We want a new model for our construction range: a six-legged winged insect that a child of about seven builds from snap-together rods and connectors, switches on and watches walk. Both wings should beat together as it goes, through 60 degrees or more, and it should manage a hard floor and short carpet at 40 to 90 steps a minute. No steering. Children will grab a leg while it's running, and that mustn't break anything. Plan on 100,000 kits a year at no more than €6 each ex works, without cells. We're a toy moulding shop: nobody has time to trim parts by hand, and the bench can't be setting or timing gears.

It has to build with the system we already sell. Thick gauge: 6.2 mm rods, 10.1 mm from hub axis to rod end, connectors 6.15 mm thick, spacers 3.03 mm. Thin gauge: 3.8 mm rods, 6.1 mm from hub axis to rod end, connectors 3.8 mm thick. Thin hubs stand 26.5, 37.5, 53 or 75 mm apart, with sockets every 45 degrees. Use whichever gauge you like, where you like. The head should also take ordinary toy bricks (4.8 mm studs at 8 mm pitch). No joint should need more than 40 N to push together.

Keep it under 300 mm long and 220 mm wide, moving parts included, because that's the strip we get on the shop's demo table. It should weigh under 200 g ready to run, so a child can carry it about by the frame. It runs on ordinary AA cells (up to 14.5 by 50.5 mm), and they have to stay out of a child's reach without a tool, with no loose screw, as EN IEC 62115 asks.

The designer's answer:

**Which gauge carries what**

The 300 mm length settles the frame. In the thin gauge the insect comes out 230 mm long. The same layout in the thick gauge grows by 6.2/3.8, to about 375 mm. So body, legs and wings are thin.

The drive shaft is the exception. It turns both sides' legs, and I want it to bear 72 N mm, the tightest slip I expect from the overload clutch. A thin fluted rod is a cross of 1.1 mm ribs and would see about 27 MPa in shear (72 × 1.1 / 2.9 mm⁴). The thick one, with 1.8 mm ribs, sees about 6 MPa. A leg held at that slip also pushes 72/10.5 = 6.9 N on the pin of a 10.5 mm crank, 38 mm beyond the gearbox. That bends a thin rod with about 92 MPa, more than acetal bears, and the thick one with about 21 MPa. The shaft is therefore thick, and so are the two eight-way mounts beside the gearbox. Adapter rods, thick at one end and thin at the other, lead from the mounts into the frame.

**One motor for legs and wings**

Two motors would allow steering, which nobody asked for, and would add a second gear train to a €6 kit. One motor with a shaft through the body drives both sides.

Each end of the shaft carries a crank of 10.5 mm radius, whose pin is itself a thin rod. The middle leg hangs on this pin. Its top rocks the rear leg through a second cross rod, the wrist pin, and a link from the same crank pin rocks the front leg. The crank makes the return stroke, so there are no springs or stops.

The cranks could stand half a turn apart, which walks more smoothly. But the wings are driven from the middle legs, so they would then beat alternately. The brief wants them together, so the cranks stand in step. The price is a lurching gait: I estimate 16 degrees of pitch, with the rear feet dragging.

**Getting the beat out of a leg**

Each wing turns on a slanting hinge rod in two eyes on the back. A knuckle on the wrist pin carries a strut, 24.3 mm between centres, up to an eye round the wing's rear spar. The eye sits 9.6 mm out from the hinge; further out, the same stroke would turn the wing less. Followed round the crank's circle, the wing swings from 25 degrees below level to 46 above, 71 in all.

The widest moment is when the wings pass level. The tip hubs are then about 97 mm from the centre line and the connector adds 2.9 mm, so the insect is 199 mm wide. With the next rod size in the front spar it would be 230 mm, over the limit, so the spars stay at 53 mm between hubs.

**Speed, and a leg held fast**

Two AA cells give 3 V. Four would add 46 g and take 170 g to 216 g, over the limit. A bought size 130 motor runs at about 8,000 rpm on 3 V, so 40 to 90 steps a minute needs roughly 90 to 200 to 1. Three spur stages of 10 into 45 teeth give only 91 to 1, and need three wheels of 22.5 mm pitch diameter. A worm on a 24-tooth wheel, then 10 into 45, gives 108 to 1 and 74 steps a minute. The worm should also lock the legs when the power is off.

For the held leg I put a clutch between worm wheel and pinion: three springy fingers in a ring of twelve grooves. I estimate that it slips at 45 N mm on the cranks, against 20 to 27 for walking on carpet and a motor stall near 50. At slip, a held middle leg pushes on the crank pin with 45/10.5 = 4.3 N, 22 mm out from the crank, so about 94 N mm tries to lever the pin out. The crank's small socket is therefore 6.15 mm deep, not 3.8 mm. A resettable fuse is there for a tight clutch, when the motor stalls first. It trips for certain only at 0.8 A, and I estimate the stall at about 0.7 A, so it may limit the current without cutting it off. That leaves about 2 W heating a stalled motor in a child's hands, so before release the stall current must be measured, and a fuse or thermal cut-out fitted that is sure to act on a stall and still lets the insect walk. Simply taking a smaller fuse of this kind could stop the insect on carpet. It trips for certain only at twice the current it holds, so one that is sure to trip at 0.7 A holds 0.35 A, and carpet takes up to 27/50 of the stall torque, so at least 0.38 A.

**Snap joints that a child can close and a mould can make**

Rods and connectors are acetal, which is springy and runs dry on itself at these low speeds and loads; only the longer adapter rod is polycarbonate. A socket has two grooved jaws with cross ribs. The ribs drop into the neck of a rod's end, or into the flutes of a rod laid crosswise, which then cannot turn. Rod ends can still turn in their sockets, so any of them can serve as a pivot.

Rods are parted along their axis, with flutes open to the mould halves. Thin connectors come off the core by springing their jaws, so the grooves are shallow. In the thick sockets one jaw keeps its upper lip and the other its lower, so they draw straight. Nobody trims gates here, so each gate sits where nothing runs or seats; on the mounts it lies in a pocket 0.6 mm deep. One rod mould serves several colours, which helps the cost.

**Shells, gears and cells**

Gearbox, battery box, lid, snout, eyes and head blocks are ABS mouldings. The gearbox is two halves, 1.5 mm thick, closed by three tapping screws. They hold the motor by its two bearing bosses. Worm and pinion are acetal; worm wheel and output gear are nylon, so unlike plastics run together. The output gear's sleeve runs through the whole gearbox on its own journals, and two keys in it enter the shaft's flutes. No gear is timed to another.

The battery box forms the insect's rear shell. Its lid has a tongue at one end and an M2 screw at the other. The screw has a 1.4 mm waist in a 1.6 mm hole, so it stays with the lid, and it runs in a brass insert. Contacts are nickel-plated steel strip, with coil springs on the cells' bases. The snout carries four brick studs, with a hollow block and a wheel-like eye on each pair.

Motor, switch, fuse, axle, screws and insert are bought.

**Putting it together**

At the factory the worm is pressed on the motor, and springs, fuse and leads are soldered. Axle, motor, gears, switch and the battery box's spigot are laid in one gearbox half, and the other is screwed on. The shaft is turned until its open flutes meet the keys, and pushed through.

The child fits the mounts on the gearbox's pegs, then flanks and tail, cranks and legs, wings, neck and head. The cells and lid come last.

**Check against the brief**

- Length: met. It stands 230 mm long, and even the diagonal of its 230 by 133 mm side view is 266 mm, under the 300 mm allowed. Legs and wings never reach past head and tail.
- Width: met, 199 mm with the wings level, under 220 mm.
- Mass: met, 170 g with cells against a limit of 200 g.
- Wing beat: to be tested. It is 71 degrees as drawn, but a millimetre or more of play along the chain of pivots, on an arm of 11 mm, may take 5 to 8 degrees, which leaves little over 60.
- Steps: 74 a minute in the air, inside the range. The rate on a floor is to be tested. Carpet takes 20 to 27 of the 50 N mm at which the motor stalls, which slows it to about 44 to 34 steps a minute, so it may miss the 40. Another gear ratio would gain hardly anything; it would need a stronger motor, and a cut-out to suit that one.
- Hard floor and short carpet: to be tested. A clutch at the slack end may slip at 29 N mm, little above what carpet needs. The present fuse holds 0.4 A, hardly more than the 0.38 A that carpet takes at least, so it may trip there too. Both have to change, as the next two points say.
- Held leg: to be tested. A clutch at the tight end won't slip before the motor stalls, and then the gears must bear the stall. A leg forced by hand may unsnap at the hip. With the tightest clutch it puts 6.9 × 22 = 152 N mm on the crank's small socket, which I expect to hold about 150, so the crank pin may spring out too. The clutch's fingers and grooves must be redrawn or held to closer sizes, so that every clutch slips above carpet's 27 N mm and below the motor's stall.
- Stalled motor: missed. If a tight clutch lets the motor stall, nothing is sure to cut off the 2 W. The cut-out has to be chosen from the measured stall and walking currents, and a place found for it.
- Push-in force: to be tested. The crank on its shaft is the stiffest joint, at an estimated 35 N. Whether a child of seven manages the whole build has to be tried with children.
- Thin hub spacings: missed at the two stays from the wing hinges to the middle of the back, whose 28 mm rods put the hubs 40.2 mm apart, and at the struts, 24.3 mm. Unless the buyer accepts these two lengths into the range, the wing drive must be laid out afresh on the four spacings before any mould is cut.
- Other system sizes and brick sizes: met as drawn. Rods, hub-to-rod distances, connectors and spacers are 6.2, 10.1, 6.15 and 3.03 mm in the thick gauge; the first three are 3.8, 6.1 and 3.8 mm in the thin one. Studs are 4.8 mm at 8 mm pitch. The brief doesn't size necks and flutes, so these must be checked against pieces already sold.
- Cells: the largest fit, two taking 29.0 mm of the 29.3 mm inside width, and 50.5 mm of the 53.7 mm between contacts, which leaves 3.2 mm for the spring. The lid needs a screwdriver and its screw is captive. Approval to EN IEC 62115 is to be tested.
- Cost: not costed. Parts, moulding and factory work have to be priced at 100,000 kits a year against the €6. The single motor, the shared moulds and the absence of electronics serve it.

Two more weak spots remain. The wing eyes, the struts and the clips beside the links pass their neighbours by only 0.1 to 0.6 mm, so a badly seated clip will rub. The moulding tolerances must be added up there, and the gaps widened where they don't suffice. And nothing is sealed, so this is an indoor toy.

The model doesn't yet have the changes named above: it still has the present motor, clutch and narrow gaps, the resettable fuse, which may not cut off a stall, and the wing drive with the two lengths outside the range.

design.py (build123d, millimetres) builds the pieces and their assembly, and ends with product, the parts list, where each made piece names the folder of its shop programs. Its other words: bodies: what moves as one, the first standing still; joins: how the copies of a body hold; joints: a tree, each at 0 in the pose drawn; stops: copies that meet at the end of a range; loops: pins that close a linkage; couples: gears, screws, belts and cables; springs: their two ends; cables: drawn only; order: each copy with the way it comes from, and how far; show: about six seconds of the product at work; yearly: how many are made in a year; spec: the ratings, loads, sizes and flows of such a product. Part 1 of 2:

FILE: design.py
"""Six-legged walking insect of snap rods and connectors, driven by a battery gearmotor."""
from collections import defaultdict, namedtuple
from contextlib import contextmanager
from functools import cache, partial
from math import acos, atan2, cos, degrees, pi, radians, sin, sqrt, tan

from build123d import *


# Building system. seat: hub axis to a socket's end wall; jaw: length of its arms; cross: end wall to its ribs;
# gap: between the ribs, at their two edges; lip: how far a groove's edges reach round the rod.
Gauge = namedtuple("Gauge", "rod rib neck end thick seat jaw cross wall gap lip")
LARGE = Gauge(rod=6.2, rib=1.8, neck=4.9, end=8, thick=6.15, seat=10.1, jaw=8.5, cross=3, wall=1.4, gap=(5.3, 5.1), lip=0.35)
SMALL = Gauge(rod=3.8, rib=1.1, neck=2.9, end=4.8, thick=3.8, seat=6.1, jaw=5.5, cross=1.8, wall=0.9, gap=(3.2, 3.1), lip=0.25)
WIDE = SMALL._replace(thick=LARGE.thick)  # the crank's small socket; it holds the pin to about 150 N mm, and the clutch slips at about 94 there, the tightest at 152
PLAY, EASE = 0.2, 0.05  # running or slip fit; room on each side in a seat
PINCH, HUG = 0.08, 0.03  # the ribs' grip on a crosswise rod; each groove's on a rod's end, which can still turn
ROD_CHAMFER, BITE = 0.3, 0.2  # at a rod's end; how far a stud spreads a brick's ribs
WALL, DRAFT, LEAST_DRAFT, CORNER, CATCH = 1.5, 1, 0.6, 0.5, 0.35
SPAN = (26.5, 37.5, 53, 75)  # hub to hub; each is the diagonal of the one before
ROD = [span - 2 * SMALL.seat for span in SPAN]
PIN_ROD, HEAD_ROD, SHAFT, WRIST_END = 28, 33, 86, 8.2
ADAPTER = [span - LARGE.seat - SMALL.seat for span in SPAN[1:3]]
ADAPTER_CONE = [(11.5, 15.5), (22, 25)]
GRIP = SMALL.seat + SMALL.cross  # hub to a rod that is held crosswise
LAYER = SMALL.thick + PLAY
CRANK_RADIUS, CRANK_ANGLE, CRANK_WINDOW = 10.5, 66, (1.8, 5)
SPACER_D, SPACER, LONG_SPACER, EYE_SPACER, EYE_COLLAR = 6, 10.5, 12.8, 4.5, (0.8, 5.7)
SHAFT_SPACER_D, SHAFT_SPACER = 9.3, 3.03
GATE_POCKET_AT, GATE_POCKET_D, GATE_POCKET = 6.6, 3, 0.6  # in one spoke of a mount
CLIP_PEG, CLIP_JAW, CLIP_SLOT = 5.7, 3.8, 3.4
FEELER_X, FEELER_AT = 6.2, 5
STRUT, STRUT_CONE, STEM_D = 24.3, (3.2, 8), 2.8
STRUT_CHEEK_D, STRUT_CHEEK, STRUT_BARB, STRUT_TIP, STRUT_SLIT = 5.2, (1.7, 3.6), 0.4, 1.8, (7.6, 1)
HORNS = [[(-2.6, -1), (-2.1, 0), (-2.1, 11.6), (-3.1, 11.6), (-3.1, 0.5)], [(2.2, 0), (5.2, 0), (6.5, 9.6), (5.3, 10.3)]]
KNUCKLE_FLAT, KNUCKLE_RING, KNUCKLE_WEB = 1.5, 9.6, 2  # the sleeve is flatted for the finger, up to its closed ring
KNUCKLE_FINGER = [(0, 0), (0, -2.8), (2, -3.5), (8.6, -3.5), (8.6, -2.3), (7.8, -KNUCKLE_FLAT), (7.25, -KNUCKLE_FLAT), (6.25, -2.5), (2.6, -2.5), (2.6, 0)]
WING_EYE_D, WING_EYE_AT, WING_EYE_FLARE, WING_EYE_TWIST = 7, 9.6, 22, 6  # flared bore
WING_CLIP_AT = 15  # close behind the eye, to keep it near the wing's root

# Gearmotor. Its own frame: X back, Y up the motor, Z along the shaft. Outline, screws and switch are given level.
CASE_HALF, DRUM, MOTOR_TILT, CASE_ROUND, PEG = 15.6, 18.5, 15, 3, 3
PANEL, PANEL_ANGLE = 19.2, 118  # the drum's raised front
CASE_OUTLINE = [(-9, -13), (5, -21.3), (25, -15.3), (30, -7), (52.5, -7), (52.5, 5.5), (23, 5.5), (21, 13.5), (0, 17.5)]
TURRET_HALF, TURRET_DEPTH, TURRET_TOP = 11.7, 18.8, 23.3
TURRET_FRONT_R, TURRET_REAR_R, TURRET_RIM_R, TURRET_BLEND = 6, 4, 1.9, 2
VENT_AT, VENT_RECESS, VENT_DEPTH, VENT_SLOT, VENT_PITCH = (13.5, 5.8), (8, 5.6), 0.4, (1.8, 4.2), 3.4
NOTCH_AT, NOTCH_D = (4.2, 20.6, 6.2), 3
MOTOR_D, MOTOR_FLATS, MOTOR_LENGTH, TERMINAL = 20.1, 15.1, 25, 5  # FA-130 motor
FRONT_BOSS, REAR_BOSS = (6.15, 1.7), (10, 2.3)  # its two bearings, diameter and height
MOTOR_SHAFT, SPINDLE, SPINDLE_OUT = 2, 38, 9.4
MOTOR_AT, BRIDGE_X, BRIDGE_RIB, SPINDLE_RELIEF = (13, -6.5), 10.4, (7.4, 1.4), (4, 0.55)
MODULE, PRESSURE_ANGLE, SHIFT, DEDENDUM, BACKLASH, GEAR_FACE = 0.5, 20, 0.2, 1.4, 0.1, 2.6
WHEEL_TEETH, PINION_TEETH, GEAR_TEETH = 24, 10, 45  # 108 to 1: 74 steps a minute in the air, about 60 on the floor, 34 to 44 on carpet
WORM_D, WORM_TURNS, WORM_Z, LEAD = 6, 6, 2.3, pi * MODULE  # either end clears the motor's boss by more than a gate's vestige
WORM_BORE = 1.9  # the motor's shaft is knurled to 2.1 where the worm sits, and drawn plain
WHEEL_HUB_D, COLLAR_Z, COLLAR_D, PINION_Z = 4.2, 8.6, 8.6, 9.8
CLUTCH_D, CLUTCH_FLOOR, GROOVES, FINGERS, NOSE = 7.2, -0.3, 12, 3, 0.4  # slips at about 45 N mm on the cranks
FINGER = [(0, NOSE), (-0.2, 1), (-1, 1), (-0.8, NOSE)]  # half its section, from the clutch's circle
GEAR_Z, SLEEVE_D, SLEEVE_TAPER, JOURNAL = 10.4, 10.3, 0.25, 8.8
AXLE_D, AXLE_LENGTH, AXLE_Z, AXLE_BORE = 2, 20, -5.4, 2.15
CASE_SCREWS = [(-15.5, 0), (24.2, -9), (48.8, -3.3)]
SCREW_D, SCREW_LENGTH, PILOT, WELL_D, WELL_FLOOR = 2.2, 8, 1.7, 4.6, 2  # pan-head tapping screw
SEAT_BOSS_D, PILOT_BOSS_D, BOSS_STEP = 6.6, 5.4, 0.6
SWITCH_AT, SWITCH_SIZE, SWITCH_PIN, CRADLE = (36.5, -5.5), (11, 5, 5.8), Vector(0.5, 2, 1.5), 2.4
KNOB, SWITCH_TRAVEL = 3, 3
FUSE_D, FUSE_THICK, FUSE_PITCH, FUSE_WIRE, FUSE_LEADS = 7.4, 3, 5.1, 0.5, (9.3, 5.5)  # leads cropped, from the disc's centre
WIRE_D, WIRE_WAY = 0.9, (6.1, 8.8)  # the leads climb the turret's rear corners

# Battery box, about the middle of two AA cells (IEC LR6, 14.5 x 50.5 at most)
BOX_AT, BOX, BOX_WALL = Vector(0, 52.4, 14.5), Vector(32.8, 58, 18), 1.6
BOX_ROUND, BOX_END_ROUND, EAR_D, EAR_BORE = 8.6, 2, 6.6, SMALL.rod + 2 * EASE
EAR_SLIT, EAR_SLIT_DROP, EAR_PIP = 1, 1.3, 0.8
LID_RIM, LID_SCREW_Y, LUG_D, LUG, TONGUE, TONGUE_WINDOW = 1, -30.4, 6, 5.5, 1, (6.4, 1.3)
LID_SCREW_D, LID_SCREW, WAIST_D, WAIST, LID_HOLE = 2, 6, 1.4, 3, 1.6  # captive M2 screw
INSERT_D, INSERT = 3, 4  # brass M2 insert
SPIGOT_Y, SPIGOT_D, SPIGOT_BORE, SPIGOT_NECK, FLANGE = -22.2, 6, 3.6, WALL + PLAY, 1
CELL_X, CELL_D, CELL_LENGTH = 7.3, 14.3, 50.3
SPRING_D, SPRING_WIRE, SPRING_COILS, SPRING_FREE, SPRING_FITTED = 4.8, 0.4, 3, 7.2, 3.4  # 2.8 N on the shortest cell, 4.1 N on the longest
CONTACT_Y = (CELL_LENGTH + SPRING_FITTED) / 2
GUIDE_WALL, GUIDE_LIP, GUIDE_HEIGHT = 1.2, 0.8, 3  # a cell's cap reaches past the lips, its flat base doesn't
STRIP, PLATE_WIDTH, PLATE_TOP, PLATE_FOOT, PLATE_ROUND = 0.3, 8, 3.5, 6, 0.15
PLATE_BARB = [(3.9, 0), (4, 0.3), (5.5, 0)]  # down from the cell's axis, out from the plate's edge
SOLDER_EYE, SOLDER_EYE_D, SOLDER_TAB = (1.2, 3.8), 1.5, 2.8
PARTITION, PARTITION_Y = 1.3, -25.9  # the wall between the two terminals

# Head, from the neck hubs: X to the tip, Y up, Z across. Rows: x, floor, cheek width and height, shoulder width and height, crown.
SNOUT = [(19.5, 3.2, 14.5, 10, 10.5, 22.3, 24.3), (24, 3.2, 14.5, 10, 10.8, 22.3, 24.3), (31, 3.2, 14.5, 10, 11, 22.3, 24.3), (38.5, 3.2, 14.5, 10, 11, 22, 24),
         (48, 4, 13.5, 10, 10.5, 20.5, 22.3), (57.5, 6.5, 12, 11, 9.5, 17.8, 19.3), (63, 8.2, 10.7, 11, 8.5, 15.3, 16.6), (66.3, 8.7, 9.8, 9.8, 7.4, 12, 12.6)]
SHOULDER_R, CREASE = 3, (21, 46)
SNOUT_TEETH, TOOTH = [(48, 4, 13), (56.5, 6.2, 11.7), (61.5, 7.9, 10.3)], [(0, -1), (4.2, 1.9), (-0.4, 0.9)]
NOSTRIL_AT, NOSTRIL_D, NOSTRIL_TILT = (50.8, 20.8), 4.2, 15
SEAM, SEAM_DEPTH, FLOOR_RISE, CHEEK_LINE, HEAD_SPACER_AT = 0.2, 0.5, 0.3, 10, 17.5
CHANNEL = [(-3.3, 4), (-3.1, -1.4), (-1.4, -3.1), (-0.3, -3.1), (1.3, -2.6), (1.3, 2), (0.9, 4)]  # outward and up from a head rod
CHANNEL_KEY = 1.3
SNOUT_SCREWS, SNOUT_PILOT = [(26.5, 14), (44, 14)], 11
STUD_D, STUD_PITCH, STUD_HEIGHT, STUD_NOTCH = 4.8, 8, 1.8, 1.7  # the common toy brick
BLOCK_X, BLOCK_Y, BLOCK_HEIGHT, BLOCK_BORE, BLOCK_ROUND = 27.8, 24.5, 7.6, 4, 0.7
BLOCK_WALL, BLOCK_RIB = 1.1, 1.2
EYE_D, EYE_DEPTH, EYE_ROUND, EYE_WALL = 18, 9.5, 5, 1.1
EYE_HUB_D, SPOKE, SPOKE_ANGLE, EYE_HEAD = 7.8, 1.2, 30, 1
EYE_NECK, PIN_TIP, PIN_SLIT, PIN_FLATS = 2.9, 2, (16, 1.2), 1.8

UPRIGHT = (Align.CENTER, Align.CENTER, Align.MIN)
RADIAL = (Align.MIN, Align.CENTER)
MOUNT_GATE = Rot(0, 0, 22.5) * Pos(GATE_POCKET_AT, 0, LARGE.thick / 2 - GATE_POCKET)
LEVEL = Rot(0, 0, -MOTOR_TILT)
CASE_BOSSES = [LEVEL * Pos(point) for point in CASE_SCREWS]
REDUCTION = WHEEL_TEETH * GEAR_TEETH / PINION_TEETH
GEAR_CENTRES = MODULE * (PINION_TEETH + GEAR_TEETH) / 2 - EASE  # under load the bearings' play opens it again
WHEEL_X = MOTOR_AT[0] - (WORM_D + MODULE * WHEEL_TEETH) / 2
WHEEL_AT = (WHEEL_X, -sqrt(GEAR_CENTRES**2 - WHEEL_X**2))
LID_LEDGE, EAR = BOX.Z / 2 - WALL, Vector(0, SPAN[0] + SPAN[2], SPAN[0]) - BOX_AT
RAIL_Z, RAIL_STOP, RAIL_SEAT = SPAN[1] / 2 - GRIP / sqrt(2), SMALL.seat + HEAD_SPACER_AT + (SPACER + PLAY) / 2, SMALL.seat + HEAD_ROD


def polar(radius, angle):
    return Vector(radius * cos(radians(angle)), radius * sin(radians(angle)))


def both_sides(points):
    return [*((x, -y) for x, y in points), *points[::-1]]


def half_width(g):
    return g.rod / 2 + EASE + g.wall


def neck(g, radius, oversize=PINCH):
    """Two points of a rod's neck or a socket's rib. Their 45 degree flanks also fit a flute."""
    half = radius - g.rib / sqrt(2) + oversize / 2
    return (g.cross - half, radius), (g.cross + half, radius)


# Rods
def rod_end(g):
    (flange, land), floor = (neck(g, size / 2, PINCH + EASE) for size in (g.rod, g.neck))
    return [(0, 0), (0, g.rod / 2 - ROD_CHAMFER), (ROD_CHAMFER, g.rod / 2), flange, *floor, land]


def flutes(g, start, end, count=4):
    with BuildPart() as part:
        with BuildSketch(Plane.YZ.offset(start)):
            with PolarLocations((g.rod + g.rib) / sqrt(2), count, 135, rotate=False):
                RectangleRounded(g.rod, g.rod, g.rib / 4)
        extrude(amount=end - start)
    return part.part


def make_rod(length, first=SMALL, last=SMALL, cone=()):
    """An adapter rod has ends of two gauges, and a cone between them."""
    with BuildPart() as part:
        with BuildSketch():
            outline = [*rod_end(first), *zip(cone, (first.rod / 2, last.rod / 2)), *((length - x, r) for x, r in rod_end(last)[::-1])]
            Polygon(*outline[::-1], align=None)
        revolve(axis=Axis.X)
        add(flutes(first, first.end, length - last.end), mode=Mode.SUBTRACT)
    return part.part


def make_drive_shaft():
    """Two flutes run out at one end, to pass the output gear's keys. The cranks grip the other two, whose ends keep them on."""
    with BuildPart() as part:
        add(make_rod(SHAFT, LARGE, LARGE))
        add(flutes(LARGE, SHAFT - LARGE.end, SHAFT, 2), mode=Mode.SUBTRACT)
    return part.part


def make_short_adapter():
    return make_rod(ADAPTER[0], LARGE, SMALL, ADAPTER_CONE[0])


def make_long_adapter():
    return make_rod(ADAPTER[1], LARGE, SMALL, ADAPTER_CONE[1])


def make_spacer(length, outside=SPACER_D, g=SMALL):
    with BuildPart() as part:
        with BuildSketch():
            Circle(outside / 2)
        extrude(amount=length / 2, both=True, taper=LEAST_DRAFT)
        with BuildSketch():
            Circle((g.rod + PLAY) / 2)
        extrude(amount=length / 2, both=True, taper=-LEAST_DRAFT, mode=Mode.SUBTRACT)
    return part.part


def make_eye_spacer():
    """Steps down to a collar at each end."""
    with BuildPart() as part:
        add(make_spacer(EYE_SPACER, EYE_COLLAR[1]))
        add(make_spacer(EYE_SPACER - 2 * EYE_COLLAR[0]))
    return part.part


def make_shaft_spacer():
    return make_spacer(SHAFT_SPACER, SHAFT_SPACER_D, LARGE)


# Connectors
def slab(outline, g=SMALL):
    """A connector's outline at full thickness, drafted from its underside."""
    with BuildPart() as part:
        extrude(outline.sketch, g.thick / 2, both=True)
        draft(part.faces().filter_by(Plane.XY, reverse=True), Plane.XY.offset(-g.thick / 2), LEAST_DRAFT)
    return part.part


@cache
def socket(g):
    """The room in a socket, from its end wall: flange pocket, ribs, grooved jaws and lead-in. The ribs slope, so that a crosswise rod spreads them far from their root."""
    pocket, groove, mouth, (inner, outer) = g.rod / 2 + EASE, g.rod / 2 - HUG, g.rod / 2 - g.lip, g.gap
    with BuildPart() as part:
        with BuildSketch():
            side = [(0, pocket), neck(g, pocket)[0], neck(g, inner / 2)[0], neck(g, outer / 2)[1], neck(g, mouth)[1], (g.jaw - g.wall, mouth), (g.jaw, pocket)]
            Polygon(*both_sides(side), align=None)
        extrude(amount=g.thick / 2, both=True)
        with BuildSketch():
            Polygon((g.cross, 0), (g.jaw, 0), (g.jaw, groove), neck(g, groove)[1], neck(g, g.neck / 2)[1], align=None)
        revolve(axis=Axis.X)
        if g is LARGE:  # one jaw keeps its upper lip and the other its lower, so that the mould draws straight
            with BuildSketch(Plane.YZ.offset(g.jaw)), PolarLocations(0, 2):
                Rectangle(groove, g.thick / 2, align=Align.MIN)
            extrude(amount=neck(g, mouth)[1][0] - g.jaw)
    return part.part


def windows(angles, g):
    with BuildSketch() as sketch:
        for angle in angles:
            Rectangle(g.seat - g.wall, g.rod + 2 * EASE, rotation=angle, align=RADIAL)
        Circle(half_width(g), mode=Mode.SUBTRACT)
        for angle in angles:
            if (angle + 45) % 360 in angles:
                Rectangle(g.seat, g.wall, rotation=angle + 22.5, align=RADIAL, mode=Mode.SUBTRACT)
        fillet(sketch.vertices(), g.wall / 3)
    return sketch.sketch


def make_connector(angles, g=SMALL):
    """A hub with a socket at each of the angles."""
    with BuildSketch() as outline:
        Circle(half_width(g))
        for angle in angles:
            Rectangle(g.seat + g.jaw, 2 * half_width(g), rotation=angle, align=RADIAL)
    with BuildPart() as part:
        add(slab(outline, g))
        fillet([edge for edge in part.edges().filter_by(Plane.XY, reverse=True) if edge.center().length > g.seat + g.jaw], 2 * g.wall / 3)
        with BuildSketch():
            Circle((g.rod + PLAY) / 2)
            add(windows(angles, g))
        extrude(amount=g.thick, both=True, mode=Mode.SUBTRACT)
        with Locations(*(Rot(0, 0, angle) * Pos(g.seat, 0) for angle in angles)):
            add(socket(g), mode=Mode.SUBTRACT)
    return part.part


def make_fan(sockets):
    return make_connector(range(0, 45 * sockets, 45))


def make_straight_connector():
    return make_connector((0, 180))


def make_motor_mount():
    """The gate's vestige is sunk in a pocket, so that either face can lie on the case or bear a spacer."""
    with BuildPart() as part:
        add(make_connector(range(0, 360, 45), LARGE))
        with Locations(MOUNT_GATE):
            Cylinder(GATE_POCKET_D / 2, GATE_POCKET, align=UPRIGHT, mode=Mode.SUBTRACT)
    return part.part


def make_slotted_fan():
    """Two slide together at a right angle. The barb of each clicks behind the other's hub, and its 45 degree back lets go at a firm pull."""
    hub, slot, end = half_width(SMALL), SMALL.thick / 2 + EASE, SMALL.wall - SMALL.seat
    with BuildSketch() as outline:
        Circle(hub - PLAY)
        Polygon((end, -hub), (SMALL.wall, -hub), (0, hub), (end, hub), align=None)
    with BuildPart() as part:
        add([make_fan(4), slab(outline)])
        with BuildSketch():
            Rectangle(2 * SMALL.seat, 2 * slot, rotation=180, align=RADIAL)
        extrude(amount=SMALL.thick, both=True, mode=Mode.SUBTRACT)
        with BuildSketch(Pos(-hub - EASE, -slot)):
            Polygon((-WALL, 0), (0, 0), (-CATCH, CATCH), (-2 * CATCH, CATCH), align=None)
        extrude(amount=SMALL.rib / 2, both=True)
    return part.part


def make_crank():
    """A large socket, round the origin, back to back with a small one."""
    large, small, wide, narrow = LARGE.cross, CRANK_RADIUS - SMALL.cross, half_width(LARGE), half_width(SMALL)
    with BuildSketch() as outline:
        Polygon(*both_sides([(large - LARGE.jaw, wide), (large + LARGE.wall, wide), (small - SMALL.wall, narrow), (small + SMALL.jaw, narrow)]), align=None)
    with BuildPart() as part:
        add(slab(outline, LARGE))
        with BuildSketch(Pos(large + LARGE.wall, 0)):
            RectangleRounded(*CRANK_WINDOW, CORNER, align=RADIAL)
        extrude(amount=LARGE.thick, both=True, mode=Mode.SUBTRACT)
        add(Pos(large, 0) * Rot(0, 0, 180) * socket(LARGE), mode=Mode.SUBTRACT)
        add(Pos(small, 0) * socket(WIDE), mode=Mode.SUBTRACT)
    return part.part


def make_clip():
    """One socket, with a rod end for a tail."""
    back = SMALL.seat - WALL
    with BuildSketch(Pos(back, 0)) as outline:
        RectangleRounded(WALL + CLIP_JAW, 2 * half_width(SMALL), CORNER, align=RADIAL)
    with BuildPart() as part:
        with BuildSketch(Pos(back - CLIP_PEG, 0)):
            Polygon((CLIP_PEG + PLAY, 0), (CLIP_PEG + PLAY, SMALL.rod / 2 - EASE), (CLIP_PEG - PLAY, SMALL.rod / 2), *rod_end(SMALL)[::-1], align=None)
        revolve(axis=Axis.X)
        add(slab(outline))
        add(Pos(SMALL.seat, 0) * socket(SMALL), mode=Mode.SUBTRACT)
    return part.part


def make_angle_clip():
    """One socket, and at 135 degrees a fluted stub for a feeler."""
    start, end = FEELER_AT - LAYER / 2, FEELER_AT + LAYER / 2
    with BuildSketch() as outline:
        Circle(half_width(SMALL))
        Rectangle(SMALL.seat + CLIP_JAW, 2 * half_width(SMALL), align=RADIAL)
    with BuildPart() as part:
        with BuildSketch(Rot(0, 0, 135) * Plane.YZ.location):
            Circle(SMALL.rod / 2 - EASE / 2)
        extrude(amount=end + SMALL.wall)
        add(Rot(0, 0, 135) * flutes(SMALL, start, end), mode=Mode.SUBTRACT)
        add(slab(outline))
        with BuildSketch(Pos(CLIP_SLOT / 2, 0)):
            SlotCenterToCenter(CLIP_SLOT, CLIP_SLOT)
        extrude(amount=SMALL.thick, both=True, mode=Mode.SUBTRACT)
        add(Pos(SMALL.seat, 0) * socket(SMALL), mode=Mode.SUBTRACT)
    return part.part


def make_knuckle():
    """A closed eye between two horns takes the strut's pin. The closed sleeve turns on a rod's end, and a finger clicks into that rod's neck."""
    hub, bore, back = half_width(SMALL), (SMALL.rod + PLAY) / 2, SMALL.seat - SMALL.wall
    with BuildPart() as part:
        with BuildSketch(Plane.YZ.offset(back)):
            Circle(hub)
        extrude(amount=SMALL.wall + SMALL.jaw)
        with Locations((0, -KNUCKLE_FLAT)):
            Box(KNUCKLE_RING, hub, 2 * hub, align=(Align.MIN, Align.MAX, Align.CENTER), mode=Mode.SUBTRACT)
        with BuildSketch(Plane.YZ.offset(SMALL.seat - EASE)):
            Circle(bore)
        extrude(amount=SMALL.seat, mode=Mode.SUBTRACT)
        with BuildSketch():
            Circle(hub)
            for horn in HORNS:
                Polygon(*horn, align=None)
        extrude(amount=SMALL.thick / 2, both=True)
        with BuildSketch():
            Polygon(*KNUCKLE_FINGER, align=None)
            Rectangle(back, 2 * KNUCKLE_FLAT, align=RADIAL)
        extrude(amount=KNUCKLE_WEB / 2, both=True)
        Hole(bore)
    return part.part

def make_strut():
    """A rod end with a cheek beside the knuckle. Its split, flatted pin closes to pass the knuckle's eye, and catches behind it on 45 degree ramps."""
    length, r, face, (start, cone), (thick, wide) = STRUT - SMALL.seat, SMALL.rod / 2, LAYER / 2, STRUT_CONE, STRUT_CHEEK
    with BuildPart() as part:
        with BuildSketch(Pos(0, -face)):
            Polygon((0, 0), (0, -STRUT_TIP), (r - PLAY, -STRUT_TIP), (r + STRUT_BARB, -STRUT_BARB - PLAY), (r + STRUT_BARB, -STRUT_BARB), (r, 0), align=None)
        revolve(axis=Axis.Y)
        Box(2 * STRUT_CHEEK_D, 2 * STRUT_CHEEK_D, PIN_FLATS, mode=Mode.INTERSECT)
        with BuildSketch():
            Polygon((0, -face), (r, -face), (r, face), (STRUT_CHEEK_D / 2, face), (STRUT_CHEEK_D / 2, face + thick), (0, face + thick), align=None)
        revolve(axis=Axis.Y)
        with BuildSketch(Pos(0, -face)):
            SlotOverall(*STRUT_SLIT, rotation=90)
        extrude(amount=SMALL.rod, both=True, mode=Mode.SUBTRACT)
        with BuildSketch():
            Polygon((0, face), (start, face), (start, 0), (cone, 0), (start + thick, face + thick), (0, face + thick), align=None)
        extrude(amount=wide / 2, both=True)
        with BuildSketch():
            Polygon(*((length - x, y) for x, y in rod_end(SMALL)), (cone, r), (start, STEM_D / 2), (start, 0), align=None)
        revolve(axis=Axis.X)
    return part.part


def make_wing_eye():
    """One socket; the bore flares both ways, so that the spar can lean in it."""
    waist = SMALL.rod / 2 / cos(radians(WING_EYE_FLARE))
    with BuildSketch() as outline:
        Circle(WING_EYE_D / 2)
        Rectangle(SMALL.seat + SMALL.jaw, 2 * half_width(SMALL), align=RADIAL)
    with BuildPart() as part:
        add(slab(outline))
        with BuildSketch():
            Circle(waist)
        extrude(amount=SMALL.thick / 2, both=True, taper=-WING_EYE_FLARE, mode=Mode.SUBTRACT)
        add(Pos(SMALL.seat, 0) * socket(SMALL), mode=Mode.SUBTRACT)
    return part.part


# Gearmotor
def gear_outline(teeth, shift=0):
    pitch, angle = MODULE * teeth / 2, radians(PRESSURE_ANGLE)
    base, root, tip = pitch * cos(angle), pitch - MODULE * (DEDENDUM - shift), pitch + MODULE * (1 + shift)
    half = (LEAD / 2 + 2 * shift * MODULE * tan(angle) - BACKLASH / 2) / (2 * pitch) + tan(angle) - angle

    def flank(radius):
        roll = acos(min(base / radius, 1))
        return polar(radius, degrees(half - tan(roll) + roll))

    with BuildSketch() as tooth:
        with BuildLine():
            ThreePointArc(flank(root - EASE), flank(pitch + shift * MODULE), flank(tip))
            Polyline(flank(tip), (flank(tip).X, 0), (root / 2, 0), flank(root - EASE))
        make_face()
        mirror(about=Plane.XZ)
    with BuildSketch() as sketch:
        Circle(root)
        with PolarLocations(0, teeth):
            add(tooth.sketch)
    return sketch.sketch


def make_worm():
    """One start, right hand; it locks the train when the motor is off. Gears and clutch run in silicone grease."""
    root, tip, slope = WORM_D / 2 - DEDENDUM * MODULE, WORM_D / 2 + MODULE, tan(radians(PRESSURE_ANGLE))
    gap = [(r, LEAD / 4 + BACKLASH / 2 + (r - WORM_D / 2) * slope) for r in (root, tip + 0.1)]
    with BuildPart() as groove:
        with BuildLine():
            Helix(LEAD, LEAD, WORM_D / 2)
        with BuildSketch(Plane.XZ):
            Polygon(*both_sides(gap), align=None)
        sweep(is_frenet=True)
    with BuildPart() as part:
        Cylinder(tip, WORM_TURNS * LEAD, align=UPRIGHT, rotation=(0, 0, 45))
        for turn in range(-1, WORM_TURNS + 1):
            add(Pos(0, 0, turn * LEAD) * groove.part, mode=Mode.SUBTRACT)
        Hole(WORM_BORE / 2)
    return part.part


def clutch_outline(points, gap=0):
    """A circle with right-angled points."""
    with BuildSketch() as sketch:
        Circle(CLUTCH_D / 2 + gap)
        with PolarLocations(CLUTCH_D / 2 + gap - NOSE, points):
            RegularPolygon(2 * NOSE, 4)
    return sketch.sketch


def make_worm_wheel():
    """Its grooved recess is the outer half of the clutch. The teeth are straight; the backlash takes up the worm's lead angle."""
    with BuildPart() as part:
        extrude(gear_outline(WHEEL_TEETH), GEAR_FACE / 2, both=True)
        with BuildSketch(Plane.XY.offset(CLUTCH_FLOOR)):
            add(clutch_outline(GROOVES, PLAY / 2))
        extrude(amount=GEAR_FACE, mode=Mode.SUBTRACT)
        with BuildSketch(Plane.XY.offset(CLUTCH_FLOOR)):
            Circle(WHEEL_HUB_D / 2)
        extrude(amount=COLLAR_Z - CLUTCH_FLOOR, taper=LEAST_DRAFT)
        with BuildSketch():
            Circle(AXLE_BORE / 2)
        extrude(amount=GEAR_Z, both=True, taper=-LEAST_DRAFT, mode=Mode.SUBTRACT)
    return part.part


def make_pinion():
    """Three springy fingers reach into the worm wheel. If a leg is forced, their noses click from groove to groove and spare the teeth."""
    with BuildPart() as finger:
        with BuildSketch(Pos(CLUTCH_D / 2, 0, CLUTCH_FLOOR + PLAY)):
            Polygon((NOSE, 0), *both_sides(FINGER)[::-1], align=None)
        extrude(amount=COLLAR_Z - CLUTCH_FLOOR - PLAY, taper=-LEAST_DRAFT)
    with BuildPart() as part:
        with PolarLocations(0, FINGERS):
            add(finger.part)
        with BuildSketch(Plane.XY.offset(COLLAR_Z)):
            Circle(COLLAR_D / 2)
        extrude(amount=PINION_Z - COLLAR_Z)
        with BuildSketch(Plane.XY.offset(PINION_Z)):
            add(gear_outline(PINION_TEETH, SHIFT))
        extrude(amount=GEAR_Z + GEAR_FACE - PINION_Z)
        Hole(AXLE_BORE / 2)
    return part.part


def make_output_gear():
    """A sleeve through the whole case, whose own journals take the tooth load. Two keys run to its mouth, and enter the shaft's open flutes."""
    end, shoulder, key = CASE_HALF - PLAY, CASE_HALF - WALL - PLAY, (LARGE.rib + PLAY) / 2
    bore, journal, sleeve = (LARGE.rod + PLAY) / 2, JOURNAL / 2, SLEEVE_D / 2
    with BuildPart() as part:
        with BuildSketch(Plane.XZ):
            Polygon((bore + SLEEVE_TAPER, -end), (journal, -end), (journal, -shoulder), (sleeve - SLEEVE_TAPER, -shoulder), (sleeve, GEAR_Z),
                    (sleeve, shoulder), (journal, shoulder), (journal, end), (bore, end), (bore, GEAR_Z), align=None)
        revolve()
        with BuildSketch(Plane.XY.offset(GEAR_Z)):
            add(gear_outline(GEAR_TEETH, -SHIFT))
            Circle(journal, mode=Mode.SUBTRACT)
        extrude(amount=GEAR_FACE)
        with BuildSketch(Plane.XY.offset(GEAR_Z)):
            with PolarLocations(0, 2, 90), Locations((key, key)):
                RectangleRounded(journal, journal, CORNER, align=Align.MIN)
            Circle(bore + PLAY, mode=Mode.INTERSECT)
        extrude(amount=end - GEAR_Z, taper=LEAST_DRAFT)
    return part.part


@cache
def case_body(inset=0):
    """Half the solid shape of the case: drum with its raised front, tail and motor turret."""
    rim = CORNER if inset else 2 * CORNER
    with BuildPart() as panel:
        with BuildSketch(LEVEL * Rot(0, 0, PANEL_ANGLE)):
            Circle(PANEL - inset)
            split(bisect_by=Plane.XZ.offset(-inset), keep=Keep.BOTTOM)
        extrude(amount=CASE_HALF - inset, taper=DRAFT)
        fillet(panel.edges().group_by(Axis.Z)[-1].filter_by(GeomType.LINE, reverse=True), rim)
    with BuildPart() as turret:
        with BuildSketch(Pos(MOTOR_AT[0], 0)):
            Rectangle(TURRET_DEPTH - 2 * inset, TURRET_TOP - inset, align=(Align.CENTER, Align.MIN))
        extrude(amount=TURRET_HALF - inset, taper=DRAFT)
        fillet(turret.edges().group_by(Axis.Z)[-1].sort_by(Axis.X)[0], TURRET_FRONT_R - inset)
        fillet(turret.edges().group_by(Axis.Z)[-1].sort_by(Axis.X)[-1], TURRET_REAR_R - inset)
        fillet(turret.faces().sort_by(Axis.Y)[-1].edges().sort_by(Axis.Z)[1:], TURRET_RIM_R - inset)
    with BuildPart() as part:
        with BuildSketch(LEVEL) as outline:
            Polygon(*CASE_OUTLINE, align=None)
            fillet(outline.vertices(), CASE_ROUND)
            offset(amount=-inset)
            Circle(DRUM - inset)
        extrude(amount=CASE_HALF - inset, taper=DRAFT)
        fillet(part.edges().group_by(Axis.Z)[-1], rim)
        add(turret.part)
        if not inset:
            fillet(part.edges(Select.NEW).filter_by(Plane.XY, reverse=True), TURRET_BLEND)
        add(panel.part)
    return part.part


def screw_wells(places):
    """Room for screw heads, from outside down to a floor near the seam."""
    with BuildPart() as part:
        with BuildSketch(Plane.XY.offset(WELL_FLOOR)):
            with Locations(*places):
                Circle(WELL_D / 2)
        extrude(amount=CASE_HALF, taper=-LEAST_DRAFT)
    return part.part


def pilot_holes(places, depth):
    with BuildPart() as part:
        with BuildSketch(), Locations(*places):
            Circle(PILOT / 2)
        extrude(amount=depth, taper=LEAST_DRAFT)
    return part.part


def with_pilots(half, places, depth):
    """Gives each boss a locating spigot and a pilot hole."""
    with BuildPart() as part:
        add(half)
        with Locations(*places):
            Cylinder(SCREW_D, 2 * BOSS_STEP)
        add(Pos(0, 0, -BOSS_STEP) * pilot_holes(places, depth), mode=Mode.SUBTRACT)
    return part.part


def with_seats(half, places):
    """Gives each boss a recess for the spigot, a clearance hole and a well."""
    with BuildPart() as part:
        add(half)
        add(screw_wells(places), mode=Mode.SUBTRACT)
        with Locations(*places):
            Hole(SCREW_D + PLAY / 2, BOSS_STEP)
            Hole((SCREW_D + PLAY) / 2)
    return part.part


def vents(reach=1):
    """A shallow recess in the turret's top, with two slots through its floor."""
    with BuildPart(Plane.XZ.offset(VENT_DEPTH - TURRET_TOP) * Pos(VENT_AT)) as part:
        Box(*VENT_RECESS, reach, align=(Align.CENTER, Align.CENTER, Align.MAX))
        with GridLocations(VENT_PITCH, 0, 2, 1):
            Box(*VENT_SLOT, WALL, align=UPRIGHT)
    return part.part


def turret_notch():
    with BuildPart() as part:
        with BuildSketch(Pos(NOTCH_AT)):
            Circle(NOTCH_D / 2)
        extrude(amount=CASE_HALF, taper=-LEAST_DRAFT)
    return part.part


def case_half(boss):
    """What both halves have: shell, a bridge at each end of the motor, switch cradle, bosses, bearing, vents and the pegs for a mount."""
    inner, (length, height, _), motor = CASE_HALF - WALL, SWITCH_SIZE, Pos(MOTOR_AT) * Rot(-90, 0, 0)
    with BuildPart() as fittings:
        with BuildSketch(Plane.XY.offset(inner)):
            with Locations((BRIDGE_X, MOTOR_AT[1] - PLAY / 2)):
                Rectangle(*BRIDGE_RIB, align=(Align.MIN, Align.MAX))
            with Locations((MOTOR_AT[0], MOTOR_AT[1] + MOTOR_LENGTH + PLAY / 2)):
                Rectangle(TURRET_DEPTH / 2, BRIDGE_RIB[1], align=(Align.MAX, Align.MIN))
            with Locations(LEVEL * Pos(SWITCH_AT) * Pos(0, height / 2)), GridLocations(length + PLAY, 0, 2, 1):
                Rectangle(CRADLE, height + CRADLE)
        extrude(amount=-inner, taper=LEAST_DRAFT)
        add(case_body(WALL / 2), mode=Mode.INTERSECT)
        for along, (diameter, _) in ((0, FRONT_BOSS), (MOTOR_LENGTH, REAR_BOSS)):
            with Locations(motor * Pos(0, 0, along)):
                Cylinder((diameter + PLAY) / 2, 3 * WALL, mode=Mode.SUBTRACT)
        with Locations(LEVEL * Pos(SWITCH_AT)):
            Box(*(size + PLAY for size in SWITCH_SIZE), align=(Align.CENTER, Align.MIN, Align.CENTER), mode=Mode.SUBTRACT)
    with BuildPart() as part:
        add(case_body())
        add(case_body(WALL), mode=Mode.SUBTRACT)
        add(fittings.part)
        with Locations((MOTOR_AT[0], TURRET_TOP - WALL)):
            Cylinder(SPINDLE_RELIEF[0] / 2, 2 * SPINDLE_RELIEF[1], rotation=(90, 0, 0), mode=Mode.SUBTRACT)
        with BuildSketch(), Locations(*CASE_BOSSES):
            Circle(boss / 2)
        extrude(amount=inner, taper=-LEAST_DRAFT)
        Hole((JOURNAL + PLAY) / 2)
        with BuildSketch(LEVEL * Pos(0, 0, CASE_HALF)):
            with PolarLocations(0, 4):
                add(windows(range(0, 360, 45), LARGE).faces().sort_by(Axis.X)[-1])
            offset(amount=-PLAY / 2)
        extrude(amount=PEG)
        with Locations(LEVEL * Pos(SWITCH_AT)):
            Box(KNOB + SWITCH_TRAVEL + 4 * PLAY, 3 * WALL, KNOB + 3 * PLAY, mode=Mode.SUBTRACT)
        with Locations(LEVEL * Pos(BOX_AT.Y + SPIGOT_Y, BOX_AT.Z - BOX.Z / 2)):
            Cylinder((SPIGOT_D + PLAY) / 2, 3 * WALL, rotation=(90, 0, 0), mode=Mode.SUBTRACT)
        add(vents(), mode=Mode.SUBTRACT)
    return part.part


def make_case_base():
    with BuildPart() as part:
        add(with_pilots(case_half(PILOT_BOSS_D), CASE_BOSSES, CASE_HALF - WALL))
        with BuildSketch(Pos(*WHEEL_AT, GEAR_FACE / 2 + PLAY)):
            Circle(AXLE_D)
        extrude(amount=CASE_HALF - WALL - GEAR_FACE / 2, taper=-LEAST_DRAFT)
        with Locations(WHEEL_AT):
            Hole(AXLE_D / 2 + EASE, PLAY - AXLE_Z)
    return mirror(part.part, Plane.XY)


def make_case_cover():
    face = GEAR_Z + GEAR_FACE + PLAY
    with BuildPart() as part:
        add(with_seats(case_half(SEAT_BOSS_D), CASE_BOSSES))
        add(turret_notch(), mode=Mode.SUBTRACT)
        with Locations((*WHEEL_AT, face)):
            Cylinder(AXLE_D - PLAY / 2, CASE_HALF - WALL - face, align=UPRIGHT)
            Hole(AXLE_D / 2 + EASE, AXLE_Z + AXLE_LENGTH + PLAY - face)
    return part.part


# Battery box
def box_body(inset=0):
    with BuildPart() as part:
        with BuildSketch(Plane.XY.offset(BOX.Z / 2)):
            Rectangle(BOX.X - 2 * inset, BOX.Y - 2 * inset)
        extrude(amount=inset - BOX.Z, taper=DRAFT)
        fillet(part.edges().group_by(Axis.Z)[0].filter_by(Axis.Y), BOX_ROUND - inset)
        ends = part.faces().sort_by(Axis.Y)
        fillet([edge for face in (ends[0], ends[-1]) for edge in face.edges().sort_by(Axis.Z)[:-1]], BOX_END_ROUND - inset)
    return part.part


def lid_outline(gap):
    """Its rear corners are notched round the ears."""
    with BuildSketch() as sketch:
        RectangleRounded(BOX.X - 2 * (LID_RIM + gap), BOX.Y - 2 * (LID_RIM + gap), 2 * CORNER)
        SlotCenterPoint((0, -BOX.Y / 2), (0, LID_SCREW_Y), LUG_D + PLAY - 2 * gap)
        with Locations((0, EAR.Y)), GridLocations(BOX.X, 0, 2, 1):
            RectangleRounded(2 * (BOX_WALL + gap), EAR_D + 2 * (CORNER + gap), CORNER, mode=Mode.SUBTRACT)
    return sketch.sketch


def lid_recess():
    with BuildPart() as part:
        with BuildSketch(Plane.XY.offset(LID_LEDGE)):
            add(lid_outline(0))
        extrude(amount=BOX.Z, taper=-LEAST_DRAFT)
    return part.part


def ear_opening():
    """An ear's bore, and the slit that makes it a springy hook."""
    with BuildSketch() as sketch, Locations((EAR.Y, EAR.Z)):
        Circle(EAR_BORE / 2)
        with Locations((0, -EAR_SLIT_DROP)):
            Rectangle(EAR_D / 2 + CORNER, EAR_SLIT, rotation=180, align=RADIAL)
    return sketch.sketch


def make_battery_box():
    """Hangs on the tail's cross rod by two hooked ears, whose pips catch at the ends of a flute. A partition parts the two terminals.
    The case halves close round its flanged spigot, which the leads run through."""
    plates = [(Pos(x, -CONTACT_Y), PLATE_WIDTH) for x in (-CELL_X, CELL_X)] + [(Rot(0, 0, 180) * Pos(0, -CONTACT_Y), PLATE_WIDTH + 2 * CELL_X)]
    with BuildPart() as guides:
        for place, width in plates:
            with BuildSketch(place * Pos(0, 0, -BOX.Z / 2)):
                Rectangle(width + 2 * GUIDE_WALL, 2 * (GUIDE_LIP + EASE))
            extrude(amount=BOX.Z / 2 - PLATE_FOOT + GUIDE_HEIGHT, taper=LEAST_DRAFT)
            with BuildSketch(place * Pos(0, -STRIP, -PLATE_FOOT)):
                Rectangle(width + 2 * EASE, STRIP + 2 * EASE, align=(Align.CENTER, Align.MIN))
                Rectangle(width - 2 * GUIDE_LIP, 2 * GUIDE_WALL, align=(Align.CENTER, Align.MIN))
            extrude(amount=BOX.Z, mode=Mode.SUBTRACT)
        with BuildSketch(Pos(0, PARTITION_Y, -BOX.Z / 2)):
            Rectangle(PARTITION, 3 * BOX_WALL, align=(Align.CENTER, Align.MAX))
        extrude(amount=BOX.Z / 2 + LID_LEDGE, taper=LEAST_DRAFT)
        add(box_body(BOX_WALL / 2), mode=Mode.INTERSECT)
    with BuildPart() as ears:
        with BuildSketch(Pos(0, EAR.Y, BOX.Z / 2)), GridLocations(BOX.X - BOX_WALL, 0, 2, 1):
            Rectangle(BOX_WALL, EAR_D + 1)
        extrude(amount=EAR_D, both=True, taper=LEAST_DRAFT)
        with BuildSketch(Plane.YZ):
            SlotCenterPoint((EAR.Y, EAR.Z - WALL), (EAR.Y, EAR.Z), EAR_D)
            add(ear_opening(), mode=Mode.SUBTRACT)
        extrude(amount=BOX.X, both=True, mode=Mode.INTERSECT)
        with Locations(EAR - (0, SMALL.rod / 2 - SMALL.lip + EAR_PIP, 0)), GridLocations(BOX.X - 2 * BOX_WALL, 0, 2, 1):
            Sphere(EAR_PIP)
    with BuildPart() as part:
        add(box_body())
        with BuildSketch(Plane.XY.offset(LID_LEDGE)):
            SlotCenterPoint((0, -BOX.Y / 2), (0, LID_SCREW_Y), LUG_D)
        extrude(amount=-LUG, taper=DRAFT)
        add(ears.part)
        with Locations((0, SPIGOT_Y, -BOX.Z / 2)):
            Cylinder(SPIGOT_D / 2, 2 * SPIGOT_NECK)
            with Locations((0, 0, -SPIGOT_NECK - FLANGE / 2)):
                Cylinder(SPIGOT_D / 2 + FLANGE, FLANGE)
            Hole(SPIGOT_BORE / 2)
        add(box_body(BOX_WALL), mode=Mode.SUBTRACT)
        add(guides.part)
        add(lid_recess(), mode=Mode.SUBTRACT)
        with Locations((0, LID_SCREW_Y, LID_LEDGE)):
            Hole(INSERT_D / 2, LUG)
        with Locations((0, BOX.Y / 2, LID_LEDGE - TONGUE_WINDOW[1] / 2)):
            Box(TONGUE_WINDOW[0], 3 * BOX_WALL, TONGUE_WINDOW[1], mode=Mode.SUBTRACT)
    return part.part


def make_battery_lid():
    """The screw is driven once through the small hole; then its waist turns freely there. As it is undone, its thread lifts the lid."""
    with BuildPart() as part:
        with BuildSketch():
            add(lid_outline(PLAY))
        extrude(amount=WALL)
        with BuildSketch(Pos(0, BOX.Y / 2)):
            RectangleRounded(TONGUE_WINDOW[0] - 2 * PLAY, 3 * BOX_WALL, CORNER, align=(Align.CENTER, Align.MAX))
        extrude(amount=-TONGUE)
        with Locations((0, LID_SCREW_Y)):
            Hole(LID_HOLE / 2)
    return part.part


def contact_outline(bridge):
    """Corners of a contact: X down, the origin on a cell's axis. A terminal has a solder tab; the bridge spans both cells."""
    half, (x, y), tab = PLATE_WIDTH / 2, SOLDER_EYE, SOLDER_TAB / 2
    edge = [(-PLATE_TOP, -half), *((down, -half - out) for down, out in PLATE_BARB), (PLATE_FOOT, -half)]
    far = [(down, 2 * CELL_X * bridge - out) for down, out in edge[::-1]]
    return [*edge, *far[:-1], *([] if bridge else [(x + tab, half), (x + tab, y + tab), (x - tab, y + tab), (x - tab, half)]), far[-1]]


def contact_hole(bridge):
    return (0, CELL_X) if bridge else SOLDER_EYE


def make_contact(bridge):
    """A flat plate whose barbs bite into the ends of its slot."""
    with BuildPart() as part:
        with BuildSketch() as plate:
            Polygon(*contact_outline(bridge), align=None)
            fillet(plate.vertices(), PLATE_ROUND)
            with Locations(contact_hole(bridge)):
                Circle(SOLDER_EYE_D / 2, mode=Mode.SUBTRACT)
        extrude(amount=STRIP)
    return part.part


def make_cell_spring():
    with BuildPart() as part:
        Cylinder(SPRING_D / 2, SPRING_FITTED, align=UPRIGHT)
        Hole(SPRING_D / 2 - SPRING_WIRE)
    return part.part


# Head
@cache
def snout_body(inset=0):
    rows = SNOUT[:-1] if inset else SNOUT
    with BuildPart() as part:
        for row in rows:
            x, floor, cheek, low, shoulder, high, crown = row
            end = (row is rows[0]) - (row is rows[-1])
            with BuildSketch(Pos(x + inset * (end > 0), 0) * Rot(0, DRAFT * end, 0) * Plane.ZY.location) as section:
                with BuildLine():
                    edge = Polyline((0, crown - inset), (0, floor + inset), (cheek - inset - FLOOR_RISE, floor + inset + FLOOR_RISE),
                                    (cheek - inset, low), (shoulder - 0.8 * inset, high - 0.8 * inset))
                    TangentArc(edge @ 0, edge @ 1, tangent=(1, -0.03))
                make_face()
                fillet(section.vertices().sort_by(Axis.Y)[-2], SHOULDER_R - inset)
        loft()
    return part.part


def nostril():
    with BuildPart(Pos(NOSTRIL_AT)) as part:
        Cylinder(NOSTRIL_D / 2, 4 * WALL, rotation=(90, -NOSTRIL_TILT, 0))
    return part.part

def head_channel():
    """Takes the last 10 mm of a head rod from outside. Its shelf has one lip, and two keys enter the rod's neck."""
    length, bore = RAIL_SEAT - RAIL_STOP, SMALL.rod / 2
    with BuildPart() as part:
        with BuildSketch(Plane.ZY):
            Polygon(*CHANNEL, align=None)
            Circle(bore, mode=Mode.SUBTRACT)
            with Locations((0, bore)):
                Rectangle(SMALL.rod, SMALL.rod - SMALL.lip, align=(Align.MIN, Align.MAX), mode=Mode.SUBTRACT)
        extrude(amount=length)
        with BuildSketch(Plane.ZY.offset(SMALL.cross)):
            Polygon(*CHANNEL, align=None)
            Rectangle(SMALL.rod, SMALL.neck + 2 * EASE, mode=Mode.SUBTRACT)
        extrude(amount=CHANNEL_KEY / 2, both=True)
        with BuildSketch(Plane.XY.offset(CHANNEL[0][0])):
            Rectangle(length, CHEEK_LINE, align=(Align.MAX, Align.CENTER))
        extrude(amount=length, taper=LEAST_DRAFT, mode=Mode.INTERSECT)
    return Pos(RAIL_SEAT, 0, RAIL_Z) * part.part


def snout_half(boss):
    """What both halves have: shell, teeth, bosses, studded deck, a crease along the cheek, and under it the channel for a head rod."""
    with BuildPart() as bosses:
        with BuildSketch(), Locations(*SNOUT_SCREWS):
            Circle(boss / 2)
        extrude(amount=CASE_HALF, taper=-LEAST_DRAFT)
    with BuildPart() as seam:
        Cylinder(2 * SNOUT[-1][0], 2 * SEAM)
        with Locations((CREASE[0], CHEEK_LINE, RAIL_Z)):
            Box(CREASE[1] - CREASE[0], SEAM_DEPTH, 4 * WALL, align=(*RADIAL, Align.CENTER))
        add(snout_body(SEAM_DEPTH), mode=Mode.SUBTRACT)
    with BuildPart() as part:
        add(snout_body())
        add(head_channel())
        with BuildSketch(Pos(BLOCK_X + 0.3, BLOCK_Y)):
            Rectangle(2 * STUD_PITCH - 1, WALL, align=(Align.CENTER, Align.MAX))
        extrude(amount=STUD_PITCH - 0.5)
        for x, y, width in SNOUT_TEETH:
            with BuildSketch(Pos(x, y)):
                Polygon(*TOOTH, align=None)
            extrude(amount=width, taper=LEAST_DRAFT)
        add(snout_body(WALL) - bosses.part, mode=Mode.SUBTRACT)
        add(seam.part, mode=Mode.SUBTRACT)
        add(nostril(), mode=Mode.SUBTRACT)
        with BuildSketch(Pos(BLOCK_X, BLOCK_Y, STUD_PITCH / 2) * Rot(-90, 0, 0)), GridLocations(STUD_PITCH, 0, 2, 1):
            Circle(STUD_D / 2)
        extrude(amount=STUD_HEIGHT)
        chamfer(part.edges().group_by(Axis.Y)[-1], CORNER / 2)
    return part.part


def make_snout_right():
    return with_pilots(snout_half(PILOT_BOSS_D), SNOUT_SCREWS, SNOUT_PILOT)


def make_snout_left():
    return mirror(with_seats(snout_half(SEAT_BOSS_D), SNOUT_SCREWS), Plane.XY)


def make_head_block():
    """A hollow brick. Ribs on its springy long walls press on two studs; those on its ends only locate it."""
    with BuildPart() as part:
        with BuildSketch():
            RectangleRounded(2 * (STUD_PITCH - EASE), STUD_PITCH - 2 * EASE, BLOCK_ROUND + PLAY)
        extrude(amount=BLOCK_HEIGHT, taper=LEAST_DRAFT)
        fillet(part.edges().group_by(Axis.Z)[-1], BLOCK_ROUND)
        with BuildSketch(Plane.XY.offset(BLOCK_HEIGHT)):
            with GridLocations(STUD_PITCH, 0, 2, 1):
                Circle(STUD_D / 2)
            with Locations((STUD_PITCH / 2, 0)), PolarLocations(STUD_D / 2, 4):
                Rectangle(STUD_NOTCH, STUD_NOTCH, rotation=45, mode=Mode.SUBTRACT)
        extrude(amount=STUD_HEIGHT)
        with BuildSketch():
            RectangleRounded(2 * (STUD_PITCH - BLOCK_WALL), STUD_PITCH - 2 * BLOCK_WALL, CORNER)
        extrude(amount=BLOCK_HEIGHT - BLOCK_WALL, taper=LEAST_DRAFT, mode=Mode.SUBTRACT)
        with BuildSketch() as ribs:
            with GridLocations(STUD_PITCH, STUD_D - BITE + BLOCK_RIB, 2, 2):
                Rectangle(BLOCK_RIB, BLOCK_RIB)
            with GridLocations(STUD_PITCH + STUD_D + BLOCK_RIB, 0, 2, 1):
                Rectangle(BLOCK_RIB, BLOCK_RIB)
        extrude(amount=STUD_HEIGHT)
        extrude(Pos(0, 0, STUD_HEIGHT) * ribs.sketch, BLOCK_HEIGHT - STUD_HEIGHT - BLOCK_WALL, taper=-LEAST_DRAFT)
        with Locations(Pos(0, 0, BLOCK_BORE) * Rot(90, 0, 0)):
            Hole((EYE_NECK + PLAY) / 2)
    return part.part


def eye_body(inset=0):
    with BuildPart() as part:
        with BuildSketch(Plane.XZ) as section:
            Polygon((0, 0), (EYE_D / 2 - inset, 0), (EYE_D / 2 - inset - 0.5, EYE_DEPTH - inset), (0, EYE_DEPTH - inset), align=None)
            fillet(section.vertices().group_by(Axis.Y)[-1].sort_by(Axis.X)[-1], EYE_ROUND - inset)
        revolve()
    return part.part


def make_eye():
    """A bowl-shaped wheel with four spokes, open at Z = 0."""
    with BuildPart() as spokes:
        with BuildSketch():
            Circle(EYE_HUB_D / 2)
            with PolarLocations(0, 4, SPOKE_ANGLE):
                Rectangle(EYE_D, SPOKE, align=RADIAL)
        extrude(amount=EYE_DEPTH, taper=-LEAST_DRAFT)
    with BuildPart() as part:
        add(eye_body())
        add(eye_body(EYE_WALL) - spokes.part, mode=Mode.SUBTRACT)
        Hole((SPACER_D + PLAY) / 2, EYE_HEAD)
        with BuildSketch(Plane.XY.offset(EYE_DEPTH)):
            Circle((SMALL.rod + PLAY) / 2)
        extrude(amount=-EYE_DEPTH, taper=-LEAST_DRAFT, mode=Mode.SUBTRACT)
    return part.part


def make_eye_pin():
    """Passes through eye and spacer. Its split, flatted tip closes to pass the head block's wall, and catches behind it on 45 degree ramps."""
    shoulder, r, stem = EYE_DEPTH + EYE_SPACER + PLAY, SMALL.rod / 2, EYE_NECK / 2
    catch = shoulder + BLOCK_WALL + EASE
    with BuildPart() as part:
        with BuildSketch(Pos(catch, 0)):
            Polygon((0, 0), (PIN_TIP, 0), (PIN_TIP, stem), (r - stem + PLAY, r), (r - stem, r), (0, stem), align=None)
        revolve(axis=Axis.X)
        with Locations((catch, 0)):
            Box(2 * PIN_TIP, SPACER_D, PIN_FLATS, mode=Mode.INTERSECT)
        with BuildSketch():
            Polygon((0, 0), (catch, 0), (catch, stem), (shoulder, stem), (shoulder, r), (EYE_HEAD, r), (EYE_HEAD, SPACER_D / 2), (0, SPACER_D / 2), align=None)
        revolve(axis=Axis.X)
        with BuildSketch(Pos(catch, 0)):
            SlotOverall(*PIN_SLIT)
        extrude(amount=SMALL.rod, both=True, mode=Mode.SUBTRACT)
        with Locations((0, 0, SPACER_D / 2)):
            Box(3, 1, 1.6, mode=Mode.SUBTRACT)
    return part.part


# Bought parts
def make_motor():
    with BuildPart() as part:
        with BuildSketch():
            Circle(MOTOR_D / 2)
            Rectangle(MOTOR_FLATS, MOTOR_D, mode=Mode.INTERSECT)
        extrude(amount=-MOTOR_LENGTH)
        Cylinder(FRONT_BOSS[0] / 2, FRONT_BOSS[1], align=UPRIGHT)
        with Locations((0, 0, -MOTOR_LENGTH)):
            Cylinder(REAR_BOSS[0] / 2, 2 * REAR_BOSS[1])
            with Locations((TERMINAL, TERMINAL), (TERMINAL, -TERMINAL)):
                Box(1.5, 0.3, 3)
        Hole((MOTOR_SHAFT + EASE) / 2)
    return part.part


def make_pin(diameter, length):
    with BuildPart() as part:
        Cylinder(diameter / 2, length, align=UPRIGHT)
        chamfer(part.edges().filter_by(GeomType.CIRCLE), 0.2)
    return part.part


def make_switch():
    with BuildPart() as part:
        Box(*SWITCH_SIZE, align=(Align.CENTER, Align.MIN, Align.CENTER))
        Box(KNOB + SWITCH_TRAVEL, 4, KNOB + 0.1, mode=Mode.SUBTRACT)
        with Locations((0, SWITCH_SIZE[1])), GridLocations(SWITCH_TRAVEL, 0, 3, 1):
            Box(*SWITCH_PIN, align=(Align.CENTER, Align.MIN, Align.CENTER))
    return part.part


def make_switch_knob():
    with BuildPart() as part:
        with Locations((0, -1.5)):
            Box(KNOB, 7, KNOB)
    return part.part


def make_fuse():
    with BuildPart() as part:
        Cylinder(FUSE_D / 2, FUSE_THICK)
        fillet(part.edges().filter_by(GeomType.CIRCLE), 1)
        for side, length in zip((1, -1), FUSE_LEADS):
            with BuildSketch(Plane.YZ), Locations((side * FUSE_PITCH / 2, 0)):
                Circle(FUSE_WIRE / 2)
            extrude(amount=length)
    return part.part


def make_cell():
    with BuildPart() as part:
        Cylinder(CELL_D / 2, CELL_LENGTH - 1.2, align=UPRIGHT)
        chamfer(part.edges().filter_by(GeomType.CIRCLE), 0.4)
        Cylinder(2.55, CELL_LENGTH, align=UPRIGHT)
    return part.part


def make_screw():
    with BuildPart() as part:
        with BuildSketch(Plane.XZ):
            r = SCREW_D / 2
            Polygon((0, -SCREW_LENGTH), (0.2, -SCREW_LENGTH), (r, 1.8 - SCREW_LENGTH), (r, 0), (2.1, 0), (2.1, 1.1), (1.4, 1.8), (0, 1.8), align=None)
        revolve()
    return part.part


def make_lid_screw():
    with BuildPart() as part:
        with BuildSketch(Plane.XZ):
            r, waist = LID_SCREW_D / 2, WAIST_D / 2
            Polygon((0, -LID_SCREW), (r, -LID_SCREW), (r, -WAIST), (waist, -WAIST), (waist, 0), (2, 0), (2, 1), (1.3, 1.6), (0, 1.6), align=None)
        revolve()
    return part.part


def make_insert():
    with BuildPart() as part:
        with BuildSketch():
            Circle(INSERT_D / 2)
            Circle(LID_SCREW_D / 2, mode=Mode.SUBTRACT)
        extrude(amount=-INSERT)
    return part.part


def swing(pivot, arm, pin, link, turn):
    """The angle of an arm about a pivot, when a link ties its end to a pin."""
    gap = pin - pivot
    return degrees(atan2(gap.Y, gap.X) + turn * acos((gap.length**2 + arm**2 - link**2) / (2 * gap.length * arm)))


MOUNT_X, LINK, LEG = SPAN[1] / 2, SPAN[0] + GRIP, SMALL.seat + ROD[1]
LEG_X = MOUNT_X + SPAN[0]
CRANK_X = LEG_X + (LAYER - LARGE.thick - PLAY) / 2 - LONG_SPACER
CRANK_PIN, FRONT_HIP, REAR_HIP = polar(CRANK_RADIUS, CRANK_ANGLE), Vector(-SPAN[1], 0), Vector(SPAN[2], 0)
FRONT_ARM, REAR_ARM = swing(FRONT_HIP, SPAN[0], CRANK_PIN, LINK, 1), swing(REAR_HIP, SPAN[1], CRANK_PIN, LINK, -1)
